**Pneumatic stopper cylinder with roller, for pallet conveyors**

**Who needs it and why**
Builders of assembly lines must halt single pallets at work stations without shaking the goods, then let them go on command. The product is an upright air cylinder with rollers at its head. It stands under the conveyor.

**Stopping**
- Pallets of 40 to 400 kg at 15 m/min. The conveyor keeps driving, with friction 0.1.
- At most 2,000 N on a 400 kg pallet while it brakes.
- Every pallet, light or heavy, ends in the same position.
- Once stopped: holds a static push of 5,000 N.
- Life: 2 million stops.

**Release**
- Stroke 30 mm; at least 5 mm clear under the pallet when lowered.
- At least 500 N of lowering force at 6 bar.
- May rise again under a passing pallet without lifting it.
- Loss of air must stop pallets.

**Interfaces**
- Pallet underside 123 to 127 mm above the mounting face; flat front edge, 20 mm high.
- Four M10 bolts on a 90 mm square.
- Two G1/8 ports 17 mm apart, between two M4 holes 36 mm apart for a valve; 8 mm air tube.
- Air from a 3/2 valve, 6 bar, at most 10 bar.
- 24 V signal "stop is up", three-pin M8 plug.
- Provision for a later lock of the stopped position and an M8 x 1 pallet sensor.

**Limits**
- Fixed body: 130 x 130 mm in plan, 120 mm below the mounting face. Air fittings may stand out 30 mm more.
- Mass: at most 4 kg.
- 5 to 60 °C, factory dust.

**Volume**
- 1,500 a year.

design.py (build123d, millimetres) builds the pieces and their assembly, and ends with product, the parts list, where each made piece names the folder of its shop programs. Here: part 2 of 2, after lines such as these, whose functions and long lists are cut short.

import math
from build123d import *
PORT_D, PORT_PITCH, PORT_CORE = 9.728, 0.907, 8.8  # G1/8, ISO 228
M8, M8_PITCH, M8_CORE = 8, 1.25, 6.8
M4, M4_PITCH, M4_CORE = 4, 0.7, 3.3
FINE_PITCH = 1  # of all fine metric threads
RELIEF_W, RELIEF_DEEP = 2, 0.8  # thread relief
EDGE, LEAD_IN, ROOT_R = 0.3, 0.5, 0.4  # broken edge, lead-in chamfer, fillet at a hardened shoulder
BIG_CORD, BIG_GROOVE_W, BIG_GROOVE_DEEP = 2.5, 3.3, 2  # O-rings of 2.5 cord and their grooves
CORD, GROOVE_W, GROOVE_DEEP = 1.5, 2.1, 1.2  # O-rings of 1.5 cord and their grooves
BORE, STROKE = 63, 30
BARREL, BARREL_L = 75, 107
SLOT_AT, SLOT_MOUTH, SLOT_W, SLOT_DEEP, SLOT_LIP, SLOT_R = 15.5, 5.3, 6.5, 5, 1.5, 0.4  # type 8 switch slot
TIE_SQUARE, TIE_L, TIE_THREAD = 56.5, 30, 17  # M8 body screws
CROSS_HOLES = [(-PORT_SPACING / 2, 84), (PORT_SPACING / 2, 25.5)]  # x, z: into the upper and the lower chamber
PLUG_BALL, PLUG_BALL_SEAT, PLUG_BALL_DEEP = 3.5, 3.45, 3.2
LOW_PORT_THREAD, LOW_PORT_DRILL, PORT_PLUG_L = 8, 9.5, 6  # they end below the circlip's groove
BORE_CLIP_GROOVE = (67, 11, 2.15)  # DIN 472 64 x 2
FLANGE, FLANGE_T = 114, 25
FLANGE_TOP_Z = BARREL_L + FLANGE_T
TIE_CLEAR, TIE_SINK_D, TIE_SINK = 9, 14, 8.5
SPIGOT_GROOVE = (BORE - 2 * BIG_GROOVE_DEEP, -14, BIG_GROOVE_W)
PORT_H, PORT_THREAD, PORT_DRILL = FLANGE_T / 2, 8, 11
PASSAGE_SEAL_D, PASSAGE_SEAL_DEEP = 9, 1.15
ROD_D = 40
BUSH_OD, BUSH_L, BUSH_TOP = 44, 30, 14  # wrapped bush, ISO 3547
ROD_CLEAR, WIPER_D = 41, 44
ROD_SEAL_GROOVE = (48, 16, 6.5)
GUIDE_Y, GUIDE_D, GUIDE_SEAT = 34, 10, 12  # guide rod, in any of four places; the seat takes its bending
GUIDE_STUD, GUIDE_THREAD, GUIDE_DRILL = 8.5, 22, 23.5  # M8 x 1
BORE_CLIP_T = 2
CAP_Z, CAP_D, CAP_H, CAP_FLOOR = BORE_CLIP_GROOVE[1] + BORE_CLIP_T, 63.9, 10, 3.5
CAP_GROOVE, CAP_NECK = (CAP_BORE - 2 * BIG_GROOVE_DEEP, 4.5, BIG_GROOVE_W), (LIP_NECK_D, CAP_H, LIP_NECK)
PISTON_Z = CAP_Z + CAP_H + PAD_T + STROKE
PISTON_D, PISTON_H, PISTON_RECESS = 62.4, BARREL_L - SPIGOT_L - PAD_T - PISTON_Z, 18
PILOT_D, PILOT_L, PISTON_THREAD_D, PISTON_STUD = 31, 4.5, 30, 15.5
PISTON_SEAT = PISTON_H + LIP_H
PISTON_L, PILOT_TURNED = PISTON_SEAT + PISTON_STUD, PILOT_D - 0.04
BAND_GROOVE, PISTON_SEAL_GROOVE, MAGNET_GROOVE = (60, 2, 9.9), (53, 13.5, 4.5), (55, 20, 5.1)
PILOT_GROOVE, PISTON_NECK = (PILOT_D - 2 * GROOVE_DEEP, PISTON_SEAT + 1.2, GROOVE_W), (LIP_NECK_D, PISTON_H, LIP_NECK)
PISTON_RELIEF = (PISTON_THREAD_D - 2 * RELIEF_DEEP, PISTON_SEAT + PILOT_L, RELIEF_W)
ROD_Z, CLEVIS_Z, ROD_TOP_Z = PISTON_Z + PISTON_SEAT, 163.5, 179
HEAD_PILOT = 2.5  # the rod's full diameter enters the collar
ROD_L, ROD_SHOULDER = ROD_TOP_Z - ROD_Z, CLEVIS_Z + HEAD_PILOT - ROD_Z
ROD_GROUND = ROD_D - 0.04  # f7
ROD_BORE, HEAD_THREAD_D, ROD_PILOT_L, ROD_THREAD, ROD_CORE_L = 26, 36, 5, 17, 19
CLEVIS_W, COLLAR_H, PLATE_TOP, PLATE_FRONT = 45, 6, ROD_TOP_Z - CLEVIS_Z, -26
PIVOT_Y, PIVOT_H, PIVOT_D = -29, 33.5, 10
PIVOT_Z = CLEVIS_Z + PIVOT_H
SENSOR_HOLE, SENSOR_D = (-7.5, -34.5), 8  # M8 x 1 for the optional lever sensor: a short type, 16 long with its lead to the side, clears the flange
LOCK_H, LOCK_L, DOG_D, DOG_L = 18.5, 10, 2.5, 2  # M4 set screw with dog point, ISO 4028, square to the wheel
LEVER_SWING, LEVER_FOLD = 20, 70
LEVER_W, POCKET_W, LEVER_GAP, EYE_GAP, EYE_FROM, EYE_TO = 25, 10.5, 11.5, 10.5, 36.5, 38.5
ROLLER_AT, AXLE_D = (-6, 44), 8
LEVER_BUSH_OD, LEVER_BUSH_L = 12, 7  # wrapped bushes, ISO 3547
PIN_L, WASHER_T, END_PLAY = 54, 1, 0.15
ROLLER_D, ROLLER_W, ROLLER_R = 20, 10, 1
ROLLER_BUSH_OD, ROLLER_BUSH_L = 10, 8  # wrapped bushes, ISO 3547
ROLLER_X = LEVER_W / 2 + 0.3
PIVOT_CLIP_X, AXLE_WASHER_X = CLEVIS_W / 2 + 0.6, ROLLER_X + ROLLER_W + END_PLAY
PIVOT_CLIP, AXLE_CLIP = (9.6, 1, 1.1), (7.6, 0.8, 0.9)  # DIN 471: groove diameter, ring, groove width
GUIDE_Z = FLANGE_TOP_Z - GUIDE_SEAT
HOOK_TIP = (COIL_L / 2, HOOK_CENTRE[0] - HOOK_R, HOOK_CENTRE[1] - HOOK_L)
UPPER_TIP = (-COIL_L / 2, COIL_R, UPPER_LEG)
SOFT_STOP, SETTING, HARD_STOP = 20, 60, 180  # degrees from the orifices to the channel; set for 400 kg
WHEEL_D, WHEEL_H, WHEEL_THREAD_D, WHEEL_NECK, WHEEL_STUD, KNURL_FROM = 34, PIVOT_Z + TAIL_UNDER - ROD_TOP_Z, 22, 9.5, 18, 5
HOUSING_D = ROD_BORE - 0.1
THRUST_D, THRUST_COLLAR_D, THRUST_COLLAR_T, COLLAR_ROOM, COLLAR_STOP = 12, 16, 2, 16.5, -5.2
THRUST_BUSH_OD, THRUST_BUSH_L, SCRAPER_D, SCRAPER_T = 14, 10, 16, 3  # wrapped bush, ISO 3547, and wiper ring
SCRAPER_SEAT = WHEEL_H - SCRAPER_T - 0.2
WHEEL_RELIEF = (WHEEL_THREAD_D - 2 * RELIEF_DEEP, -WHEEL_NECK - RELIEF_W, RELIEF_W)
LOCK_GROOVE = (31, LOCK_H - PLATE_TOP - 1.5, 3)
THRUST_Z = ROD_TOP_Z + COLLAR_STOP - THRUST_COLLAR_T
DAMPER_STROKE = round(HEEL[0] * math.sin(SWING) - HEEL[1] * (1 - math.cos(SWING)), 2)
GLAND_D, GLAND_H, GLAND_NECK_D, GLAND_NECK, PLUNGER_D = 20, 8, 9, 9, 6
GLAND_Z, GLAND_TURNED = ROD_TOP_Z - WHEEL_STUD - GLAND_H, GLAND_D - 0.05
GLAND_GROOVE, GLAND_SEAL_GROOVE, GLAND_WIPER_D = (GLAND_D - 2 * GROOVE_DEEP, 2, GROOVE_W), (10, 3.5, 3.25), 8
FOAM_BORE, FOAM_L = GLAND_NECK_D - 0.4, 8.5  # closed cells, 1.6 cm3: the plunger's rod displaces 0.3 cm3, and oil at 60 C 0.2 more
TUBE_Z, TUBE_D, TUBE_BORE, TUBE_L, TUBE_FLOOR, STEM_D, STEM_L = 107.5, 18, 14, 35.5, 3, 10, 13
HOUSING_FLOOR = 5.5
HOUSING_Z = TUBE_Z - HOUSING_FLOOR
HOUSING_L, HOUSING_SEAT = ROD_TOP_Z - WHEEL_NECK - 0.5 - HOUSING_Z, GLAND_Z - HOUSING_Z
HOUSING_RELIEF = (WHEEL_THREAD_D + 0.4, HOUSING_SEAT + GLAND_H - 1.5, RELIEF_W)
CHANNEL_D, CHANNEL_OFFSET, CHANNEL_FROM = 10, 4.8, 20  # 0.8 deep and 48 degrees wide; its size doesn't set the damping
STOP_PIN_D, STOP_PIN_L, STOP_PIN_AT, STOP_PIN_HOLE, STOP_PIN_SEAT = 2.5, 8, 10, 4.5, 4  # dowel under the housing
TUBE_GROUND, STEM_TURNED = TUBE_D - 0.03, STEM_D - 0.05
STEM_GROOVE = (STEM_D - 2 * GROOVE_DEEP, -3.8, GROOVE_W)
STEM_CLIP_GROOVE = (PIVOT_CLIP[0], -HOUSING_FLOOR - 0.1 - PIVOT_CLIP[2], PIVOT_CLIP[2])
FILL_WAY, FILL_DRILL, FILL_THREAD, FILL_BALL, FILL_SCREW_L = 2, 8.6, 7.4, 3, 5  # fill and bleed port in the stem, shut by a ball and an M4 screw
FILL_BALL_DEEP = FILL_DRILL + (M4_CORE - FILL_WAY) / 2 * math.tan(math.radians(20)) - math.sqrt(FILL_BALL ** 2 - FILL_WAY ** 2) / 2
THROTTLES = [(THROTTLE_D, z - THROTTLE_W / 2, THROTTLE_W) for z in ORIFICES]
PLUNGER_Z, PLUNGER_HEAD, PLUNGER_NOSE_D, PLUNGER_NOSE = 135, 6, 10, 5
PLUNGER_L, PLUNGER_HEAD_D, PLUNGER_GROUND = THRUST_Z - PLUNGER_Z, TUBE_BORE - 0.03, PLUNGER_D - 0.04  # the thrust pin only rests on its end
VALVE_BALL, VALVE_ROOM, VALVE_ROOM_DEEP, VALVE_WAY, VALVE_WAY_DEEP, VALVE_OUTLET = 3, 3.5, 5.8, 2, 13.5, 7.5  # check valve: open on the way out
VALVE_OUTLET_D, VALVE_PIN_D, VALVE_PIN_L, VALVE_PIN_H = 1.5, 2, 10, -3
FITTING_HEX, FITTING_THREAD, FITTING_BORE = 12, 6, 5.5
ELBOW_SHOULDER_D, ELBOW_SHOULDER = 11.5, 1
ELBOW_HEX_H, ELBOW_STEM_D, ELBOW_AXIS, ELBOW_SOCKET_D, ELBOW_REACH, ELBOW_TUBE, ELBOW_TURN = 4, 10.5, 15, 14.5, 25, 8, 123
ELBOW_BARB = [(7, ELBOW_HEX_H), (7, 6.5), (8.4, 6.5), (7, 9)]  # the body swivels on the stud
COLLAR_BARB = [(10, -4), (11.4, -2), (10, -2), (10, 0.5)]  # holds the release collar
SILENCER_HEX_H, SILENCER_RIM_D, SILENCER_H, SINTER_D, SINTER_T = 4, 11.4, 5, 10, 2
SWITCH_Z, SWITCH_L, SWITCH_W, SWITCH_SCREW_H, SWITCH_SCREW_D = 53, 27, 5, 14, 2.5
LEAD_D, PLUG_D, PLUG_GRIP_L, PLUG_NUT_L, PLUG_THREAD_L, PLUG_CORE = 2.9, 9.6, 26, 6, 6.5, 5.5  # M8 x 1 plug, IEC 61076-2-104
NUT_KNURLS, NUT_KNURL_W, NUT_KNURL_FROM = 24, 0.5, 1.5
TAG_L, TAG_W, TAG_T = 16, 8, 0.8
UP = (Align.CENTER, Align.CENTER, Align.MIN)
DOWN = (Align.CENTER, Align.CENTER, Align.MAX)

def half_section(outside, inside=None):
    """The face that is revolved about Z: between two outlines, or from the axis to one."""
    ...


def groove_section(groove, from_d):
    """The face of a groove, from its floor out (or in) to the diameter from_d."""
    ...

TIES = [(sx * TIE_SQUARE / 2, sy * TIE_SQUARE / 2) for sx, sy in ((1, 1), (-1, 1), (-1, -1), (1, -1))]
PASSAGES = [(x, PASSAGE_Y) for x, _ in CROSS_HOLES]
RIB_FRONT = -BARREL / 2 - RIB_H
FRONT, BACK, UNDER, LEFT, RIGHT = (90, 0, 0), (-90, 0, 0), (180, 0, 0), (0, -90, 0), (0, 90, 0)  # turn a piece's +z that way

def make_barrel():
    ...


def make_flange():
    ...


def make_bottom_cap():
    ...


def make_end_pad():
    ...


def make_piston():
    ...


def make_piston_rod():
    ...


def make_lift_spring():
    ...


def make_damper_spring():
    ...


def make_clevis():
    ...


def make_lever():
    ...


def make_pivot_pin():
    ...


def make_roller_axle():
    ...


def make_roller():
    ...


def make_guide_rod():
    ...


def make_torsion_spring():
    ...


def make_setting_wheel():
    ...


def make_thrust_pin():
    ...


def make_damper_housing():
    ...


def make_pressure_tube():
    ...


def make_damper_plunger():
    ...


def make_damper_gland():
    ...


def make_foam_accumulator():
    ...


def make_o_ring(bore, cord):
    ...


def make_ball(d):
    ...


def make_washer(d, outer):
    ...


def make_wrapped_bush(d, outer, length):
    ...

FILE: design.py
def make_shaft_circlip(clip, lug, back, hole, wide, gap):
    inner, across = clip[0] / 2, (gap + wide) / 2
    with BuildPart() as ring:
        with BuildSketch() as flat:
            with Locations((0, 0.2 * back)):
                Circle(inner + 0.8 * back)
            with Locations((-across, -0.6 * inner), (across, -0.6 * inner)):
                Rectangle(wide, inner + lug, align=(Align.CENTER, Align.MAX))
            Circle(inner + lug, mode=Mode.INTERSECT)
            Circle(inner, mode=Mode.SUBTRACT)
            Rectangle(gap, inner + 2 * lug, align=(Align.CENTER, Align.MAX), mode=Mode.SUBTRACT)
            fillet(flat.vertices(), 0.15 * back)
            with Locations(*[(side * across, -math.sqrt((inner + lug - hole) ** 2 - across ** 2)) for side in (-1, 1)]):
                Circle(hole / 2, mode=Mode.SUBTRACT)
        extrude(amount=clip[1])
    return ring.part


def make_bore_circlip(lug=7.6, back=5.7, hole=2.5, gap=8):
    outer = BORE_CLIP_GROOVE[0] / 2
    reach, across = outer - lug + hole, gap / 2 + hole
    turn = math.asin(across / reach)
    with BuildPart() as ring:
        with BuildSketch() as flat:
            Circle(outer + back)
            with Locations((0, -0.2 * back)):
                Circle(outer - 0.8 * back, mode=Mode.SUBTRACT)
            with Locations(Rot(0, 0, math.degrees(turn))):
                with Locations((-gap / 4, -outer)):
                    Rectangle(2 * hole + gap / 2, 2 * lug)
            mirror(about=Plane.YZ)
            Circle(outer, mode=Mode.INTERSECT)
            Rectangle(gap, 2 * outer, align=(Align.CENTER, Align.MAX), mode=Mode.SUBTRACT)
            fillet(flat.vertices(), 0.2 * back)
            with Locations(*[(side * across, -reach * math.cos(turn)) for side in (-1, 1)]):
                Circle(hole / 2, mode=Mode.SUBTRACT)
        extrude(amount=BORE_CLIP_T)
    return ring.part


def make_body_screw(head=13, key=6, socket=4.4):
    with BuildPart() as screw:
        revolve(half_section([(M8, -TIE_L, 0.6), (M8, 0), (head, 0), (head, M8, 0.7)]), Axis.Z)
        with BuildSketch(Plane.XY.offset(M8)):
            RegularPolygon(key / 2, 6, major_radius=False)
        extrude(amount=-socket, mode=Mode.SUBTRACT)
    return screw.part


def make_set_screw(d, length, key):
    with BuildPart() as screw:
        revolve(half_section([(d, -length, d / 8), (d, 0)]), Axis.Z)
        with BuildSketch():
            RegularPolygon(key / 2, 6, major_radius=False)
        extrude(amount=-0.6 * d, mode=Mode.SUBTRACT)
    return screw.part


def make_dog_screw():
    with BuildPart() as screw:
        add(make_set_screw(M4, LOCK_L - DOG_L, 2))
        with Locations((0, 0, -LOCK_L)):
            Cylinder(DOG_D / 2, DOG_L, align=UP)
    return screw.part


def make_stop_pin():
    with BuildPart() as pin:
        revolve(half_section([(STOP_PIN_D, 0, STOP_PIN_D / 10), (STOP_PIN_D, STOP_PIN_L, STOP_PIN_D / 10)]), Axis.Z)
    return pin.part


def make_port_plug(key=5, socket=3.5):
    with BuildPart() as plug:
        revolve(half_section([(PORT_D, -PORT_PLUG_L, LEAD_IN), (PORT_D, 0, LEAD_IN)]), Axis.Z)
        with BuildSketch():
            RegularPolygon(key / 2, 6, major_radius=False)
        extrude(amount=-socket, mode=Mode.SUBTRACT)
    return plug.part


def make_valve_pin(wall=0.4, slot=0.24):
    with BuildPart() as pin:
        revolve(half_section([(VALVE_PIN_D, 0, wall / 2), (VALVE_PIN_D, VALVE_PIN_L, wall / 2)], [(VALVE_PIN_D - 2 * wall, z) for z in (0, VALVE_PIN_L)]), Axis.Z)
        with Locations((VALVE_PIN_D / 2, 0, 0)):  # the slot faces away from the ball
            Box(VALVE_PIN_D, slot, VALVE_PIN_L, align=UP, mode=Mode.SUBTRACT)
    return pin.part


def make_rod_seal(rod, groove, wiper, top):
    """A U-cup that opens toward the pressure, with a wiper lip on top; the lips are drawn as before fitting."""
    outer, _, high = groove
    middle, u = (outer + rod) / 2, (outer - rod) / 8  # the section grows with the groove's depth
    with BuildPart() as seal:
        revolve(half_section([(middle + u, 0), (outer - 0.5 * u, 0), (outer + 0.8 * u, 1.2 * u), (outer, 4 * u), (outer, high), (wiper, high), (rod + 1.5 * u, top)],
                             [(middle, 3 * u), (middle - u, 0), (rod + 0.5 * u, 0), (rod - 0.8 * u, 1.2 * u), (rod + 0.4 * u, 4 * u), (rod + u, high), (rod - 0.4 * u, top)]), Axis.Z)
    return seal.part


def make_wiper_ring(grip=0.3):
    """A ring with one lip that points up the thrust pin; rim and lip are drawn as before fitting."""
    rim, lip = SCRAPER_D + grip, THRUST_D - grip
    with BuildPart() as ring:
        revolve(half_section([(rim, 0, EDGE), (rim, SCRAPER_T), (SCRAPER_D - 1.4, SCRAPER_T), (SCRAPER_D - 1.4, 1.2), (THRUST_D + 1.8, 1.2), (THRUST_D + 0.7, SCRAPER_T)],
                             [(THRUST_D + 0.8, 0), (lip, SCRAPER_T - EDGE)]), Axis.Z)
    return ring.part


def make_piston_seal(squeeze=0.8, waist=0.6):
    """A compact double-acting seal, drawn as before fitting."""
    inner, _, wide = PISTON_SEAL_GROOVE
    low, high = 0.2, wide - 0.2
    with BuildPart() as seal:
        revolve(half_section([(inner + 4, low), (inner + 6, low + waist), (BORE - 2, low + waist), (BORE + squeeze, wide / 2 - waist), (BORE + squeeze, wide / 2 + waist),
                              (BORE - 2, high - waist), (inner + 6, high - waist), (inner + 4, high)],
                             [(inner + 1, low), (inner - squeeze / 2, low + 1), (inner - squeeze / 2, high - 1), (inner + 1, high)]), Axis.Z)
    return seal.part


def split_ring(groove, outer, play, gap):
    with BuildPart() as ring:
        revolve(groove_section((groove[0], 0, groove[2] - play), outer), Axis.Z)
        with Locations((outer / 2, 0, 0)):
            Box(outer / 2, gap, groove[2], align=UP, mode=Mode.SUBTRACT)
    return ring.part


def make_wear_band():
    return split_ring(BAND_GROOVE, BORE - 0.06, 0.2, 2)


def make_magnet_ring():
    return split_ring(MAGNET_GROOVE, PISTON_D - 0.4, 0.1, 0.5)


def fitting_stud(hex_h):
    with BuildPart() as stud:
        with BuildSketch():
            RegularPolygon(FITTING_HEX / 2, 6, major_radius=False)
        extrude(amount=hex_h)
        revolve(half_section([(FITTING_HEX + 3, 0), (FITTING_HEX + 3, hex_h - 1), (FITTING_HEX - 0.5, hex_h)]), Axis.Z, mode=Mode.INTERSECT)
        revolve(half_section([(PORT_D, -FITTING_THREAD, LEAD_IN), (PORT_D, 0)]), Axis.Z)
        Cylinder(FITTING_BORE / 2, 3 * FITTING_THREAD, mode=Mode.SUBTRACT)
    return stud.part


def make_elbow_stud():
    with BuildPart() as stud:
        add(fitting_stud(ELBOW_HEX_H - ELBOW_SHOULDER))
        revolve(half_section([(ELBOW_SHOULDER_D, 0), (ELBOW_SHOULDER_D, ELBOW_HEX_H, EDGE)], [(FITTING_BORE, 0), (FITTING_BORE, ELBOW_HEX_H)]), Axis.Z)
        revolve(half_section(ELBOW_BARB, [(FITTING_BORE, ELBOW_BARB[0][1]), (FITTING_BORE, ELBOW_BARB[-1][1])]), Axis.Z)
    return stud.part


def make_elbow_body():
    with BuildPart() as socket:
        revolve(half_section([(ELBOW_STEM_D, 0), (ELBOW_STEM_D, 6), (ELBOW_SOCKET_D, 9), (ELBOW_SOCKET_D, ELBOW_REACH, LEAD_IN)]), Axis.Z)
        revolve(half_section([(ELBOW_TUBE + 0.2, 9), (ELBOW_TUBE + 0.2, ELBOW_REACH)]), Axis.Z, mode=Mode.SUBTRACT)
        revolve(half_section([(d, ELBOW_REACH + z) for d, z in COLLAR_BARB]), Axis.Z, mode=Mode.SUBTRACT)
    tube_axis = Location((0, 0, ELBOW_AXIS), RIGHT)
    with BuildPart() as body:
        with Locations((0, 0, ELBOW_HEX_H)):
            Cylinder(ELBOW_STEM_D / 2 - 0.1, ELBOW_AXIS - ELBOW_HEX_H, align=UP)
        with Locations(tube_axis):
            add(socket.part)
            Sphere(ELBOW_STEM_D / 2)
            Cylinder(FITTING_BORE / 2, ELBOW_REACH, align=UP, mode=Mode.SUBTRACT)
        with Locations((0, 0, ELBOW_HEX_H)):
            Cylinder(FITTING_BORE / 2 - 0.1, ELBOW_AXIS - ELBOW_HEX_H + 1, align=UP, mode=Mode.SUBTRACT)
        revolve(half_section(ELBOW_BARB), Axis.Z, mode=Mode.SUBTRACT)
    return body.part


def make_elbow_collar():
    with BuildPart() as collar:
        revolve(half_section([*COLLAR_BARB, (ELBOW_SOCKET_D, 0.5), (ELBOW_SOCKET_D, 2.3, LEAD_IN)],
                             [(ELBOW_TUBE + 0.2, -4), (ELBOW_TUBE + 0.2, 2.3, EDGE)]), Axis.Z)
    return collar.part


def make_silencer_body():
    with BuildPart() as body:
        add(fitting_stud(SILENCER_HEX_H))
        revolve(groove_section((SINTER_D, SILENCER_HEX_H, SILENCER_H - SILENCER_HEX_H), SILENCER_RIM_D), Axis.Z)
        with Locations((0, 0, SILENCER_H)):
            CounterBoreHole(SINTER_D / 2 - 0.5, SINTER_D / 2, SINTER_T, SINTER_T + 1)
    return body.part


def make_silencer_disc(pore=0.6, pitch=1.3):
    with BuildPart() as disc:
        with BuildSketch():
            Circle(SINTER_D / 2)
            for ring in range(4):  # the pores of the sintered bronze
                with PolarLocations(ring * pitch, max(6 * ring, 1), 17 * ring):
                    Circle(pore / 2 + 0.05 * ring, mode=Mode.SUBTRACT)
        extrude(amount=SINTER_T)
    return disc.part


def make_piston_switch():
    """Origin on the slot's floor at the lead's end; x points out of the slot. Its screw lifts the shoulders against the lips."""
    under_lip = SLOT_DEEP - SLOT_LIP
    with BuildPart() as switch:
        with BuildSketch():
            half = [(EDGE, SLOT_W / 2 - 0.2), (under_lip - SLOT_R + 0.13, SLOT_W / 2 - 0.2), (under_lip + 0.1, SWITCH_W / 2), (SLOT_DEEP - 0.1, SWITCH_W / 2)]
            Polygon(*[(x, -y) for x, y in half], *half[::-1], align=None)
        extrude(amount=SWITCH_L)
        with Locations(Location((SLOT_DEEP, 0, SWITCH_SCREW_H), RIGHT)):
            Hole(SWITCH_SCREW_D / 2)
    return switch.part


def make_plug_body():
    nose = PLUG_GRIP_L + PLUG_NUT_L + PLUG_THREAD_L
    with BuildPart() as body:
        revolve(half_section([(7, 0, EDGE), (7, 9), (8.8, 16), (9.4, 21), (8.6, 23), (8.6, PLUG_GRIP_L, LEAD_IN),
                              (PLUG_CORE, PLUG_GRIP_L), (PLUG_CORE, nose), (6.8, nose), (6.8, nose + 4, EDGE)]), Axis.Z)
        for z in (2.5, 5, 7.5):  # ribs of the strain relief
            revolve(groove_section((5.8, z, 0.8), PLUG_D), Axis.Z, mode=Mode.SUBTRACT)
        with Locations((0, 0, nose + 4)):  # three pins in a shroud
            Cylinder(PLUG_CORE / 2, 3.5, align=DOWN, mode=Mode.SUBTRACT)
            with PolarLocations(1.7, 3, angular_range=270):
                Cylinder(0.5, 3.5, align=DOWN)
    return body.part


def make_plug_nut():
    with BuildPart() as nut:
        revolve(half_section([(PLUG_D, 0, LEAD_IN), (PLUG_D, PLUG_NUT_L, LEAD_IN), (SENSOR_D, PLUG_NUT_L), (SENSOR_D, PLUG_NUT_L + PLUG_THREAD_L, LEAD_IN)],
                             [(PLUG_CORE, 0), (PLUG_CORE, PLUG_NUT_L + PLUG_THREAD_L)]), Axis.Z)
        with BuildSketch(Plane.XY.offset(NUT_KNURL_FROM)):
            with PolarLocations(PLUG_D / 2, NUT_KNURLS):
                Rectangle(NUT_KNURL_W, NUT_KNURL_W, rotation=45)
        extrude(amount=PLUG_NUT_L - NUT_KNURL_FROM, mode=Mode.SUBTRACT)
    return nut.part


def make_label_holder():
    with BuildPart() as tag:
        Box(TAG_L, TAG_W, TAG_T, align=UP)
        with Locations(Location((-TAG_L / 4, 0, TAG_T + LEAD_D / 2), RIGHT)):
            Cylinder(LEAD_D / 2 + TAG_T - 0.1, TAG_L / 3)
            Cylinder(LEAD_D / 2, TAG_L / 3, mode=Mode.SUBTRACT)
    return tag.part


if __name__ == "__main__":
    def middle(groove):
        return groove[1] + groove[2] / 2

    def both_sides(frame, x, turn=0):
        """Two places on a pin that lies along x, each with its +z pointing outward."""
        return [frame * Location((x, 0, 0), RIGHT) * Rot(0, 0, turn), frame * Location((-x, 0, 0), LEFT) * Rot(0, 0, -turn)]

    def on_lead(x, y, z, heading):
        return Location((x, y, z), (0, 0, heading))

    pivot = Location((0, PIVOT_Y, PIVOT_Z))
    lever = pivot * Rot(LEVER_SWING, 0, 0)
    axle = lever * Pos(0, *ROLLER_AT)
    ports = [Location((x, -FLANGE / 2, BARREL_L + PORT_H), FRONT) for x, _ in PASSAGES]
    elbow = ports[0] * Rot(0, 0, ELBOW_TURN)
    mouth = elbow * Location((ELBOW_REACH, 0, ELBOW_AXIS), RIGHT)
    switch = Location((BARREL / 2 - SLOT_DEEP, -SLOT_AT, SWITCH_Z))
    tag, plug = on_lead(68, -36, 0, -50), on_lead(92, -66, PLUG_D / 2, -40)
    sleeve = Rot(0, 0, SETTING)
    big_ring, small_ring = make_o_ring(59, BIG_CORD), make_o_ring(6, CORD)
    pad, roller, screw, port_plug, ball = make_end_pad(), make_roller(), make_body_screw(), make_port_plug(), make_ball(PLUG_BALL)
    clip_10, clip_8 = make_shaft_circlip(PIVOT_CLIP, 3.3, 1.8, 1.5, 3, 2.4), make_shaft_circlip(AXLE_CLIP, 3.2, 1.5, 1.2, 2.4, 1.8)
    washer = make_washer(AXLE_D, 14)
    lever_bush = make_wrapped_bush(PIVOT_D, LEVER_BUSH_OD, LEVER_BUSH_L)
    roller_bush = make_wrapped_bush(AXLE_D, ROLLER_BUSH_OD, ROLLER_BUSH_L)

    assembly = Compound(children=[
        Pos(0, 0, 0) * make_barrel(),  # Barrel-1
        *[Pos(x, RIB_FRONT + PLUG_BALL / 2 - 0.2, z) * ball for x, z in CROSS_HOLES],  # Sealing ball
        *[Location((x, y, 0), UNDER) * port_plug for x, y in PASSAGES],  # Port plug

        Pos(0, 0, BORE_CLIP_GROOVE[1]) * make_bore_circlip(),  # Cap circlip-1
        Pos(0, 0, CAP_Z) * make_bottom_cap(),  # Bottom cap-1
        *[Pos(0, 0, z) * big_ring for z in (CAP_Z + middle(CAP_GROOVE), BARREL_L + middle(SPIGOT_GROOVE))],  # Barrel O-ring
        *[Pos(0, 0, z) * pad for z in (CAP_Z + CAP_H, PISTON_Z + PISTON_H)],  # End pad
        Pos(0, 0, CAP_Z + CAP_FLOOR) * make_lift_spring(),  # Lift spring-1
        Pos(0, 0, BARREL_L) * make_flange(),  # Flange-1
        *[Pos(x, y, BARREL_L + PASSAGE_SEAL_DEEP / 2) * small_ring for x, y in PASSAGES],  # Passage O-ring
        Pos(0, 0, BARREL_L + BUSH_TOP - BUSH_L) * make_wrapped_bush(ROD_D, BUSH_OD, BUSH_L),  # Rod bush-1
        Pos(0, 0, BARREL_L + ROD_SEAL_GROOVE[1]) * make_rod_seal(ROD_D, ROD_SEAL_GROOVE, WIPER_D, FLANGE_T - ROD_SEAL_GROOVE[1]),  # Rod seal-1
        *[Pos(x, y, FLANGE_TOP_Z - TIE_SINK) * screw for x, y in TIES],  # Body screw
        Pos(0, GUIDE_Y, GUIDE_Z) * make_guide_rod(),  # Guide rod-1
        Pos(0, 0, PISTON_Z) * make_piston(),  # Piston-1
        Pos(0, 0, PISTON_Z + BAND_GROOVE[1] + 0.1) * make_wear_band(),  # Wear band-1
        Pos(0, 0, PISTON_Z + PISTON_SEAL_GROOVE[1]) * make_piston_seal(),  # Piston seal-1
        Pos(0, 0, PISTON_Z + MAGNET_GROOVE[1]) * make_magnet_ring(),  # Magnet ring-1
        Pos(0, 0, PISTON_Z + middle(PILOT_GROOVE)) * make_o_ring(28, CORD),  # Piston O-ring-1
        Pos(0, 0, ROD_Z) * make_piston_rod(),  # Piston rod-1
        Pos(0, 0, CLEVIS_Z) * make_clevis(),  # Clevis-1
        Location((0, LOCK_GROOVE[0] / 2 + LOCK_L, CLEVIS_Z + LOCK_H), BACK) * make_dog_screw(),  # Damper locking screw-1
        sleeve * Pos(0, 0, HOUSING_Z) * make_damper_housing(),  # Damper housing-1
        sleeve * Pos(STOP_PIN_AT, 0, HOUSING_Z + STOP_PIN_SEAT - STOP_PIN_L) * make_stop_pin(),  # Stop pin-1
        Pos(0, 0, TUBE_Z) * make_pressure_tube(),  # Pressure tube-1
        Pos(0, 0, TUBE_Z - STEM_L + FILL_BALL_DEEP) * make_ball(FILL_BALL),  # Fill ball-1
        Location((0, 0, TUBE_Z - STEM_L + FILL_BALL_DEEP - FILL_BALL / 2 - FILL_SCREW_L), UNDER) * make_set_screw(M4, FILL_SCREW_L, 2),  # Fill screw-1
        Pos(0, 0, TUBE_Z + middle(STEM_GROOVE)) * make_o_ring(7.5, CORD),  # Stem O-ring-1
        Pos(0, 0, TUBE_Z + STEM_CLIP_GROOVE[1]) * clip_10,  # Stem circlip-1
        Pos(0, 0, TUBE_Z + TUBE_FLOOR) * make_damper_spring(),  # Damper spring-1
        Pos(0, 0, PLUNGER_Z) * make_damper_plunger(),  # Damper plunger-1
        Pos(0, 0, PLUNGER_Z + VALVE_PIN_H + (VALVE_PIN_D + VALVE_BALL) / 2) * make_ball(VALVE_BALL),  # Check valve ball-1
        Location((-VALVE_PIN_L / 2, 0, PLUNGER_Z + VALVE_PIN_H), RIGHT) * make_valve_pin(),  # Check valve pin-1
        Pos(0, 0, GLAND_Z) * make_damper_gland(),  # Damper gland-1
        Pos(0, 0, GLAND_Z - FOAM_L) * make_foam_accumulator(),  # Foam accumulator-1
        Pos(0, 0, GLAND_Z + middle(GLAND_GROOVE)) * make_o_ring(17, CORD),  # Gland O-ring-1
        Pos(0, 0, GLAND_Z + GLAND_SEAL_GROOVE[1]) * make_rod_seal(PLUNGER_D, GLAND_SEAL_GROOVE, GLAND_WIPER_D, GLAND_H - GLAND_SEAL_GROOVE[1]),  # Plunger seal-1
        Pos(0, 0, THRUST_Z) * make_thrust_pin(),  # Thrust pin-1
        Pos(0, 0, ROD_TOP_Z) * make_setting_wheel(),  # Setting wheel-1
        Pos(0, 0, ROD_TOP_Z + SCRAPER_SEAT - LEAD_IN - THRUST_BUSH_L) * make_wrapped_bush(THRUST_D, THRUST_BUSH_OD, THRUST_BUSH_L),  # Thrust pin bush-1
        Pos(0, 0, ROD_TOP_Z + SCRAPER_SEAT) * make_wiper_ring(),  # Thrust pin wiper-1
        lever * make_lever(),  # Lever-1
        *[place * lever_bush for place in both_sides(lever, LEVER_W / 2 - 0.1 - LEVER_BUSH_L)],  # Lever bush
        pivot * make_torsion_spring(),  # Torsion spring-1
        pivot * Rot(*RIGHT) * make_pivot_pin(),  # Pivot pin-1
        *[place * clip_10 for place in both_sides(pivot, PIVOT_CLIP_X + 0.05, -75)],  # Pivot circlip
        axle * Rot(*RIGHT) * make_roller_axle(),  # Roller axle-1
        *[place * roller for place in both_sides(axle, ROLLER_X)],  # Roller
        *[place * roller_bush for place in both_sides(axle, ROLLER_X + (ROLLER_W - ROLLER_BUSH_L) / 2)],  # Roller bush
        *[place * washer for place in both_sides(axle, AXLE_WASHER_X)],  # Axle washer
        *[place * clip_8 for place in both_sides(axle, AXLE_WASHER_X + WASHER_T + 0.05, 120)],  # Axle circlip
        ports[0] * Rot(0, 0, 10) * make_elbow_stud(),  # Elbow stud-1
        elbow * make_elbow_body(),  # Elbow body-1
        mouth * make_elbow_collar(),  # Elbow collar-1
        ports[1] * Rot(0, 0, 8) * make_silencer_body(),  # Silencer body-1
        ports[1] * Pos(0, 0, SILENCER_H - SINTER_T) * make_silencer_disc(),  # Silencer disc-1
        switch * make_piston_switch(),  # Piston switch-1
        switch * Location((SLOT_DEEP, 0, SWITCH_SCREW_H), RIGHT) * make_set_screw(SWITCH_SCREW_D, SLOT_DEEP, 1.3),  # Switch screw-1
        tag * make_label_holder(),  # Label holder-1
        plug * Rot(*RIGHT) * make_plug_body(),  # Plug body-1
        plug * Location((PLUG_GRIP_L, 0, 0), RIGHT) * make_plug_nut(),  # Plug nut-1
    ])

    def made(name, material, finish, *threads, **words):
        return {"folder": name, "material": material, "finish": finish, **({"threads": list(threads)} if threads else {}), **words}

    def bought(name, material, finish, grams, *threads, **words):
        return {"bought": name, "material": material, "finish": finish, "grams": grams, **({"threads": list(threads)} if threads else {}), **words}

    def thread(male, d, pitch, z0, z1):
        return {"male": male, "d": d, "pitch": pitch, "from": [0, 0, z0], "to": [0, 0, z1]}

    def put(*copies, way=(0, 0, 1), travel=30):
        return {"put": list(copies), "from": list(way), "travel": travel}

    def fits(*rounds, faces=()):
        """Tolerances of round features (diameter, height, band) and of shoulders (diameter, height, plus or minus) on the piece's axis."""
        return {"general": "ISO 2768-mK", "features": [*[{"at": [0, 0, z], "d": d, "size": band} for d, z, band in rounds],
                                                       *[{"at": [0, -d / 2, z], "place": band} for d, z, band in faces]]}

    def along(place):
        return list(place.x_axis.direction)

    BELOW, AHEAD, BEHIND, FROM_RIGHT, FROM_LEFT = (0, 0, -1), (0, -1, 0), (0, 1, 0), (1, 0, 0), (-1, 0, 0)
    ELBOW, SILENCER = "slim push-in L-fitting, R1/8 precoated with sealant, to 8 mm tube, 10 bar", "flat silencer G1/8, sintered bronze"
    SWITCH, PLUG = "magnetic piston position sensor for T-slot 8, 24 V 100 mA, PNP, with lead", "moulded cable plug M8 A, 3 pins, 60 V, 3 A"
    port_thread = thread(True, PORT_D, PORT_PITCH, 0, -FITTING_THREAD)
    lead_x = BARREL / 2 - SLOT_DEEP / 2
    BAR = 0.1  # N/mm2
    ring_area = math.pi / 4 * (BORE ** 2 - ROD_D ** 2)

    product = {
        "name": "Pneumatic pallet stopper cylinder 63 x 30 with damped roller lever",
        "yearly": 1500,
        "pieces": {
            "Barrel": made("barrel", "aluminium 6063-T6", "anodised aluminium"),
            "Flange": made("flange", "aluminium 6061-T6", "anodised aluminium"),
            "Bottom cap": made("bottom_cap", "aluminium 6061-T6", "anodised aluminium"),
            "End pad": made("end_pad", "rubber NBR", "black rubber"),
            "Lift spring": made("lift_spring", "spring steel", "blackened steel"),
            "Piston": made("piston", "aluminium 6061-T6", "aluminium", thread(True, PISTON_THREAD_D, FINE_PITCH, PISTON_L, PISTON_RELIEF[1] + RELIEF_W)),
            "Piston rod": made("piston_rod", "stainless steel 420", "polished stainless steel", thread(False, PISTON_THREAD_D, FINE_PITCH, ROD_PILOT_L, ROD_THREAD),
                               thread(True, HEAD_THREAD_D, FINE_PITCH, ROD_L, ROD_SHOULDER + RELIEF_W)),
            "Clevis": made("clevis", "alloy steel 42CrMo4", "nickel", thread(False, HEAD_THREAD_D, FINE_PITCH, HEAD_PILOT, PLATE_TOP)),
            "Guide rod": made("guide_rod", "stainless steel 420", "stainless steel", thread(True, M8, FINE_PITCH, -GUIDE_STUD, -RELIEF_W)),
            "Lever": made("lever", "alloy steel 42CrMo4", "nickel"),
            "Pivot pin": made("pivot_pin", "stainless steel 420", "stainless steel"),
            "Roller axle": made("roller_axle", "stainless steel 420", "stainless steel"),
            "Roller": made("roller", "stainless steel 420", "stainless steel"),
            "Torsion spring": made("torsion_spring", "spring steel", "blackened steel", flexible=True),
            "Setting wheel": made("setting_wheel", "steel C45", "nickel", thread(True, WHEEL_THREAD_D, FINE_PITCH, -WHEEL_STUD, WHEEL_RELIEF[1])),
            "Thrust pin": made("thrust_pin", "stainless steel 420", "stainless steel"),
            "Damper housing": made("damper_housing", "free-cutting steel 11SMnPb30", "blackened steel", thread(False, WHEEL_THREAD_D, FINE_PITCH, HOUSING_L, HOUSING_RELIEF[1] + RELIEF_W)),
            "Pressure tube": made("pressure_tube", "alloy steel 42CrMo4", "steel"),
            "Damper plunger": made("damper_plunger", "stainless steel 420", "stainless steel"),
            "Damper gland": made("damper_gland", "brass C360", "brass"),
            "Damper spring": made("damper_spring", "spring steel", "steel"),
            "Foam accumulator": made("foam_accumulator", "foam", "black foam"),
            "Body screw": {"bought": "ISO4762 M8x30", "finish": "zinc steel"},
            "Damper locking screw": bought("hexagon socket set screw with dog point ISO 4028 M4 x 10, 45H", "steel", "blackened steel", 0.7,
                                           thread(True, M4, M4_PITCH, 0, DOG_L - LOCK_L)),
            "Fill screw": {"bought": "ISO4026 M4x5", "finish": "blackened steel"},
            "Fill ball": {"bought": "BALL 3"},
            "Stop pin": {"bought": "ISO2338 2.5x8"},
            "Sealing ball": {"bought": "BALL 3.5"},
            "Check valve ball": {"bought": "BALL 3"},
            "Check valve pin": bought("slotted spring pin ISO 8752 2 x 10, heavy duty, 2.82 kN", "spring steel", "oiled spring steel", 0.146, flexible=True),
            "Barrel O-ring": {"bought": "ORING 59x2.5", "material": "rubber NBR"},
            "Passage O-ring": {"bought": "ORING 6x1.5", "material": "rubber NBR"},
            "Piston O-ring": {"bought": "ORING 28x1.5", "material": "rubber NBR"},
            "Stem O-ring": {"bought": "ORING 7.5x1.5", "material": "rubber NBR"},
            "Gland O-ring": {"bought": "ORING 17x1.5", "material": "rubber NBR"},
            "Plunger seal": bought("low-friction rod seal with wiper lip 6 x 10 x 4.5, for oil, 12 bar", "rubber NBR", "black rubber", 0.2),
            "Thrust pin wiper": bought("wiper ring 12 x 16 x 3, single lip, steel-reinforced", "rubber NBR", "black rubber", 0.5),
            "Port plug": bought("headless screw plug G1/8 x 6, parallel thread, precoated with sealant, steel, hexagon socket 5", "mild steel S235", "blackened steel", 2.6,
                                thread(True, PORT_D, PORT_PITCH, 0, -PORT_PLUG_L)),
            "Cap circlip": bought("bore circlip DIN 472 64 x 2, groove 67 x 2.15", "spring steel", "blackened spring steel", 12.6, flexible=True),
            "Pivot circlip": bought("shaft circlip DIN 471 10 x 1, groove 9.6 x 1.1", "spring steel", "blackened spring steel", 0.43, flexible=True),
            "Stem circlip": bought("shaft circlip DIN 471 10 x 1, groove 9.6 x 1.1", "spring steel", "blackened spring steel", 0.43, flexible=True),
            "Axle circlip": bought("shaft circlip DIN 471 8 x 0.8, groove 7.6 x 0.9", "spring steel", "blackened spring steel", 0.24, flexible=True),
            "Axle washer": bought("shim ring 8 x 14 x 1, steel, DIN 988", "steel strip, cold rolled", "steel", 0.81),
            "Rod bush": bought("wrapped composite bush 40 x 44 x 30", "mild steel strip with sintered bronze and PTFE lining", "tin-plated steel", 59),
            "Lever bush": bought("wrapped composite bush 10 x 12 x 7", "mild steel strip with sintered bronze and PTFE lining", "tin-plated steel", 1.8),
            "Roller bush": bought("wrapped composite bush 8 x 10 x 8", "mild steel strip with sintered bronze and PTFE lining", "tin-plated steel", 1.7),
            "Thrust pin bush": bought("wrapped composite bush 12 x 14 x 10", "mild steel strip with sintered bronze and PTFE lining", "tin-plated steel", 3.06),
            "Rod seal": bought("pneumatic rod seal with wiper lip 40 x 48 x 9, 12 bar", "rubber NBR", "black rubber", 4),
            "Piston seal": bought("pneumatic piston seal 63 x 53 x 4.1, double-acting, 12 bar", "rubber NBR", "black rubber", 4),
            "Wear band": bought("split piston guide ring 63 x 60 x 9.7, fabric-reinforced phenolic, 100 N/mm2", "phenolic laminate", "#7a5a3a plastic", 3.5, flexible=True),
            "Magnet ring": bought("split piston magnet ring 62 x 55 x 5, rubber-bonded ferrite", "rubber NBR", "#4a3a32 rubber", 11.5),  # most of its mass is ferrite
            "Elbow stud": bought(ELBOW, "brass", "nickel", 7, {**port_thread, "taper": "1:16"}),
            "Elbow body": bought(ELBOW, "pbt", "black plastic", 4),
            "Elbow collar": bought(ELBOW, "pom", "black plastic", 0.5),
            "Silencer body": bought(SILENCER, "brass", "brass", 5.5, port_thread),
            "Silencer disc": bought(SILENCER, "sintered bronze", "bronze", 1),
            "Piston switch": bought(SWITCH, "pa6", "black plastic", 2,
                                    {"male": False, "d": SWITCH_SCREW_D, "pitch": 0.45, "from": [SLOT_DEEP, 0, SWITCH_SCREW_H], "to": [EDGE, 0, SWITCH_SCREW_H]}),
            "Switch screw": {"bought": "ISO4026 M2.5x5", "finish": "stainless steel"},
            "Label holder": bought("clip-on label holder for 3 mm cable", "PP", "clear", 0.2),
            "Plug body": bought(PLUG, "pa66", "black plastic", 3),
            "Plug nut": bought(PLUG, "brass, nickel plated", "nickel", 2.7),
        },
        # Pivot pin and roller axle float between their circlips; they are listed with the link that carries them
        "bodies": {
            "frame": ["Barrel-1", "Flange-1"],
            "rod": ["Piston-1", "Wear band-1", "Piston seal-1", "Magnet ring-1", "Piston O-ring-1", "End pad-2", "Piston rod-1", "Clevis-1", "Damper locking screw-1",
                    "Pressure tube-1", "Fill ball-1", "Fill screw-1", "Stem O-ring-1", "Stem circlip-1", "Damper spring-1", "Torsion spring-1", "Pivot pin-1",
                    "Pivot circlip-1", "Pivot circlip-2"],
            "damper sleeve": ["Damper housing-1", "Stop pin-1", "Damper gland-1", "Foam accumulator-1", "Gland O-ring-1", "Plunger seal-1", "Setting wheel-1",
                              "Thrust pin bush-1", "Thrust pin wiper-1"],
            "plunger": ["Damper plunger-1", "Check valve ball-1", "Check valve pin-1"],  # the ball is loose between pin and seat
            "thrust pin": ["Thrust pin-1"],
            "lever": ["Lever-1", "Lever bush-1", "Lever bush-2", "Roller axle-1", "Axle washer-1", "Axle washer-2", "Axle circlip-1", "Axle circlip-2"],
            "right roller": ["Roller-1", "Roller bush-1"],
            "left roller": ["Roller-2", "Roller bush-2"],
        },
        # The glue is locking compound in the threads, and sealant on the port plugs; body screws and the damper's two screws get it too.
        "joins": [["Piston-1", "Piston rod-1", "glue"], ["Clevis-1", "Piston rod-1", "glue"], ["Guide rod-1", "Flange-1", "glue"], ["Setting wheel-1", "Damper housing-1", "glue"],
                  ["Port plug-1", "Barrel-1", "glue"], ["Port plug-2", "Barrel-1", "glue"],
                  ["Stop pin-1", "Damper housing-1", "press"], ["Thrust pin bush-1", "Setting wheel-1", "press"], ["Thrust pin wiper-1", "Setting wheel-1", "press"],
                  ["Sealing ball-1", "Barrel-1", "press"], ["Sealing ball-2", "Barrel-1", "press"], ["Rod bush-1", "Flange-1", "press"],
                  ["End pad-1", "Bottom cap-1", "press"], ["End pad-2", "Piston-1", "press"], ["Check valve pin-1", "Damper plunger-1", "press"],
                  ["Barrel O-ring-1", "Bottom cap-1", "press"], ["Foam accumulator-1", "Damper gland-1", "press"],
                  ["Lever bush-1", "Lever-1", "press"], ["Lever bush-2", "Lever-1", "press"],
                  ["Roller bush-1", "Roller-1", "press"], ["Roller bush-2", "Roller-2", "press"]],
        "joints": [
            {"name": "lift", "type": "slide", "on": "frame", "moves": "rod", "at": [0, 0, BARREL_L], "axis": [0, 0, 1], "range": [-STROKE, 0]},
            {"name": "lever", "type": "hinge", "on": "rod", "moves": "lever", "at": list(pivot.position), "axis": [-1, 0, 0], "range": [-LEVER_FOLD, LEVER_SWING]},
            {"name": "thrust pin", "type": "slide", "on": "rod", "moves": "thrust pin", "at": [0, 0, ROD_TOP_Z + WHEEL_H], "axis": [0, 0, 1], "range": [-DAMPER_STROKE, 0]},
            {"name": "damper", "type": "slide", "on": "rod", "moves": "plunger", "at": [0, 0, GLAND_Z], "axis": [0, 0, 1], "range": [-DAMPER_STROKE, 0]},
            {"name": "damping setting", "type": "hinge", "on": "rod", "moves": "damper sleeve", "at": [0, 0, ROD_TOP_Z], "axis": [0, 0, 1],
             "range": [SOFT_STOP - SETTING, HARD_STOP - SETTING], "holds_by": ["Damper locking screw-1", "Setting wheel-1"]},
            {"name": "right roller", "type": "hinge", "on": "lever", "moves": "right roller", "at": list((axle * Pos(ROLLER_X + ROLLER_W / 2, 0, 0)).position), "axis": [1, 0, 0]},
            {"name": "left roller", "type": "hinge", "on": "lever", "moves": "left roller", "at": list((axle * Pos(-ROLLER_X - ROLLER_W / 2, 0, 0)).position), "axis": [1, 0, 0]},
        ],
        "stops": [{"joint": "lift", "at": 0, "between": ["End pad-2", "Flange-1"]}, {"joint": "lift", "at": -STROKE, "between": ["Piston-1", "End pad-1"]},
                  {"joint": "lever", "at": LEVER_SWING, "between": ["Lever-1", "Setting wheel-1"]}, {"joint": "lever", "at": -LEVER_FOLD, "between": ["Lever-1", "Clevis-1"]},
                  {"joint": "thrust pin", "at": 0, "between": ["Thrust pin-1", "Setting wheel-1"]},
                  *[{"joint": "damping setting", "at": end - SETTING, "between": ["Stop pin-1", "Piston-1"]} for end in (SOFT_STOP, HARD_STOP)]],
        "followers": [{"joint": "thrust pin", "between": ["Thrust pin-1", "Lever-1"], "toward": 1},
                      {"joint": "damper", "between": ["Damper plunger-1", "Thrust pin-1"], "toward": 1}],
        "springs": [
            {"copy": "Lift spring-1", "from": ["frame", [0, 0, CAP_Z + CAP_FLOOR]], "to": ["rod", [0, 0, PISTON_Z + PISTON_RECESS]]},
            {"copy": "Damper spring-1", "from": ["rod", [0, 0, TUBE_Z + TUBE_FLOOR]], "to": ["plunger", [0, 0, PLUNGER_Z]]},
            {"copy": "Torsion spring-1", "from": ["rod", list(pivot.position + HOOK_TIP)], "to": ["lever", list(pivot.position + UPPER_TIP)]},
        ],
        # Air on the piston's ring face pulls the rod down: rated at 6 bar, peak at 10 bar. The spring takes up to 185 N of that, and alone raises the rod.
        "drives": [{"joint": "lift", "by": ["Barrel-1", "Piston-1"], "rated": round(6 * BAR * ring_area), "peak": round(10 * BAR * ring_area), "speed": 150}],
        "tools": [{"on": "Roller axle-1", "at": list(axle.position), "payload_kg": 0}],  # it lifts nothing: the pallet's push stands under loads
        # Air: 2 to 10 bar from the conveyor's 3/2 valve, by the elbow and the left passage to the upper chamber; the lower chamber breathes through the silencer.
        # 24 V DC, 0.1 A from the conveyor's controller, by the M8 plug and the three-core lead (+24 V, 0 V, signal) to the piston switch, which reports the raised rod.
        # The conveyor's stop circuit vents the valve: the spring raises the lever and the pallets are held.
        "cables": [{"d": LEAD_D, "finish": "#9a9a94 rubber", "through": [
            ["frame", [lead_x, -SLOT_AT, SWITCH_Z], [0, 0, -1]], ["frame", [lead_x, -SLOT_AT, 14], [0, 0, -1]], ["frame", [lead_x + 12, -SLOT_AT, 2], [1, 0, 0]],
            ["frame", list((tag * Pos(-TAG_L / 2, 0, TAG_T + LEAD_D / 2)).position), along(tag)], ["frame", list((tag * Pos(TAG_L / 2, 0, TAG_T + LEAD_D / 2)).position), along(tag)],
            ["frame", list(plug.position), along(plug)]]}],
        "order": [
            {"put": ["Barrel-1"]},
            put("Sealing ball-1", "Sealing ball-2", way=AHEAD, travel=6),
            put("Port plug-1", "Port plug-2", way=BELOW, travel=10),
            {"group": "cap", "steps": [{"put": ["Bottom cap-1"]}, put("Barrel O-ring-1"), put("End pad-1")]},
            put("@cap", way=BELOW),
            put("Cap circlip-1", way=BELOW),
            put("Lift spring-1", travel=100),
            {"group": "piston and rod", "steps": [{"put": ["Piston-1"]}, put("Wear band-1", way=BELOW), put("Piston seal-1"), put("Magnet ring-1"),
                                                  put("Piston O-ring-1"), put("End pad-2"),
                                                  put("Piston rod-1")]},  # 200 N m, pin key against castle key
            put("@piston and rod", travel=60),
            {"group": "flange", "steps": [{"put": ["Flange-1"]}, put("Rod bush-1", way=BELOW, travel=40), put("Rod seal-1"), put("Barrel O-ring-2", way=BELOW),
                                          put("Passage O-ring-1", "Passage O-ring-2", way=BELOW)]},
            put("@flange", travel=95),  # a fixture holds it down against the lift spring until the screws bite
            put(*[f"Body screw-{k}" for k in range(1, 5)], travel=45),
            put("Clevis-1", travel=20),  # 280 N m against the castle key, which reaches the rod through the clevis's bore
            put("Guide rod-1", travel=70),
            {"group": "pressure tube", "steps": [{"put": ["Pressure tube-1"]}, put("Stem O-ring-1", way=BELOW)]},
            {"group": "plunger", "steps": [{"put": ["Damper plunger-1"]}, put("Check valve ball-1", way=BELOW), put("Check valve pin-1", way=FROM_RIGHT)]},
            {"group": "gland", "steps": [{"put": ["Damper gland-1"]}, put("Plunger seal-1"), put("Gland O-ring-1"), put("Foam accumulator-1", way=BELOW)]},
            {"group": "wheel", "steps": [{"put": ["Setting wheel-1"]}, put("Thrust pin bush-1"), put("Thrust pin wiper-1"), put("Thrust pin-1", way=BELOW, travel=40)]},
            # The cartridge is closed dry, to 20 N m. Stem up, it is evacuated and filled with oil through the stem, stroked to bleed it, and shut with the plunger out.
            {"group": "damper", "steps": [{"put": ["Damper housing-1"]}, put("Stop pin-1", way=BELOW), put("@pressure tube", travel=80), put("Stem circlip-1", way=BELOW),
                                          put("Damper spring-1", travel=65), put("@plunger", travel=45), put("@gland", travel=40), put("@wheel", travel=40),
                                          put("Fill ball-1", way=BELOW), put("Fill screw-1", way=BELOW)]},
            put("@damper", travel=130),
            put("Damper locking screw-1", way=BEHIND),
            {"group": "right roller", "steps": [{"put": ["Roller-1"]}, put("Roller bush-1", way=FROM_RIGHT)]},
            {"group": "left roller", "steps": [{"put": ["Roller-2"]}, put("Roller bush-2", way=FROM_LEFT)]},
            {"group": "lever", "steps": [{"put": ["Lever-1"]}, put("Lever bush-1", way=FROM_RIGHT), put("Lever bush-2", way=FROM_LEFT), put("Roller axle-1", way=FROM_RIGHT, travel=45),
                                         put("@right roller", way=FROM_RIGHT), put("Axle washer-1", way=FROM_RIGHT), put("Axle circlip-1", way=FROM_RIGHT),
                                         put("@left roller", way=FROM_LEFT), put("Axle washer-2", way=FROM_LEFT), put("Axle circlip-2", way=FROM_LEFT),
                                         put("Torsion spring-1", way=AHEAD)]},
            put("@lever", travel=50),
            put("Pivot pin-1", way=FROM_RIGHT, travel=55),
            put("Pivot circlip-1", way=FROM_RIGHT),
            put("Pivot circlip-2", way=FROM_LEFT),
            put("Elbow stud-1", "Elbow body-1", "Elbow collar-1", way=AHEAD),  # first, while there is room for an open spanner
            put("Silencer body-1", "Silencer disc-1", way=AHEAD),
            put("Piston switch-1", way=BELOW, travel=85),
            put("Switch screw-1", way=FROM_RIGHT),
            put("Label holder-1"),
            put("Plug body-1", "Plug nut-1"),
        ],
        "show": [{"move": {"lever": LEVER_SWING}, "seconds": 1.2},
                 {"move": {"lift": -STROKE, "right roller": -170, "left roller": -170}, "seconds": 1},
                 {"move": {"lever": 0}, "seconds": 0.6},
                 {"move": {"lift": 0, "lever": -35, "right roller": -400, "left roller": -400}, "seconds": 1.2},
                 {"move": {"right roller": -1080, "left roller": -1080}, "seconds": 1.2, "steady": True},
                 {"move": {"lever": 0}, "seconds": 0.8}],
        # The section of the pressure tube's ring grooves, closed by the housing's bore, sets the damping: within these bands it varies by a quarter, which the wheel makes up.
        "tolerances": {
            "Pressure tube": fits((TUBE_GROUND, TUBE_FLOOR, "h6"), *[(d, z + w / 2, [-0.015, 0.015]) for d, z, w in THROTTLES], (TUBE_BORE, TUBE_L - 5, "H7"), (STEM_TURNED, -1, "h8"),
                                  faces=[((d + TUBE_GROUND) / 2, flank, 0.02) for d, z, w in THROTTLES for flank in (z, z + w)]),
            "Damper housing": fits((TUBE_D, CHANNEL_FROM / 2, "H7"), (GLAND_D, HOUSING_SEAT + 3, "H8"), (STEM_D, HOUSING_FLOOR / 2, "H8"), (HOUSING_D, HOUSING_L / 2, "h9")),
            "Damper plunger": fits((PLUNGER_HEAD_D, PLUNGER_HEAD / 2, "js6"), (PLUNGER_GROUND, PLUNGER_L / 2, "js7")),
            "Damper gland": fits((GLAND_TURNED, GLAND_H - 2, "h8"), (PLUNGER_D, 0, "H8")),
            "Setting wheel": fits((HOUSING_D, -3, "h9"), (THRUST_BUSH_OD, 0, "H7"), (SCRAPER_D, WHEEL_H - 1.5, "H8")),
            "Piston rod": fits((ROD_GROUND, ROD_L / 2, "js7"), (ROD_BORE, ROD_L / 2, "H9"), (PILOT_D, ROD_PILOT_L / 2, "H8")),
            "Piston": fits((PILOT_TURNED, PISTON_SEAT + 0.6, "h8")),
            "Clevis": fits((ROD_D, HEAD_PILOT - 1, "H7")),
        },
        "stands": False,
        "mounted": ["Flange-1"],
        "part_of": "pallet conveyor",
        "spec": {
            "grams": 3500,
            "volts": 24,
            "celsius": [5, 60],
            "mates": [["Flange-1", "G1/8"], ["Flange-1", "holes 90"]],
            "work": [{"drive": "lift", "by": "fluid", "out": "lift", "travel": STROKE, "newtons": 500, "rated": round(6 * BAR * ring_area)}],
            # The pallet's push is rated on both rollers together; the guide rod only keeps the head in line.
            "loads": [{"on": "Roller axle-1", "newtons": 5000, "way": [0, 1, 0], "at": list(axle.position)}, {"in": "Barrel-1", "bar": 10}],
            "flows": [{"of": "air", "bar": 10, "in": list((mouth * Pos(0, 0, -8)).position), "out": [0, -BORE / 2 + 1.5, CROSS_HOLES[0][1] + 0.5], "bore": 2.5},
                      {"of": "air", "bar": 10, "in": [0, 0, PISTON_Z - 10], "out": list((ports[1] * Pos(0, 0, -2)).position), "bore": 2.5}],
        },
    }
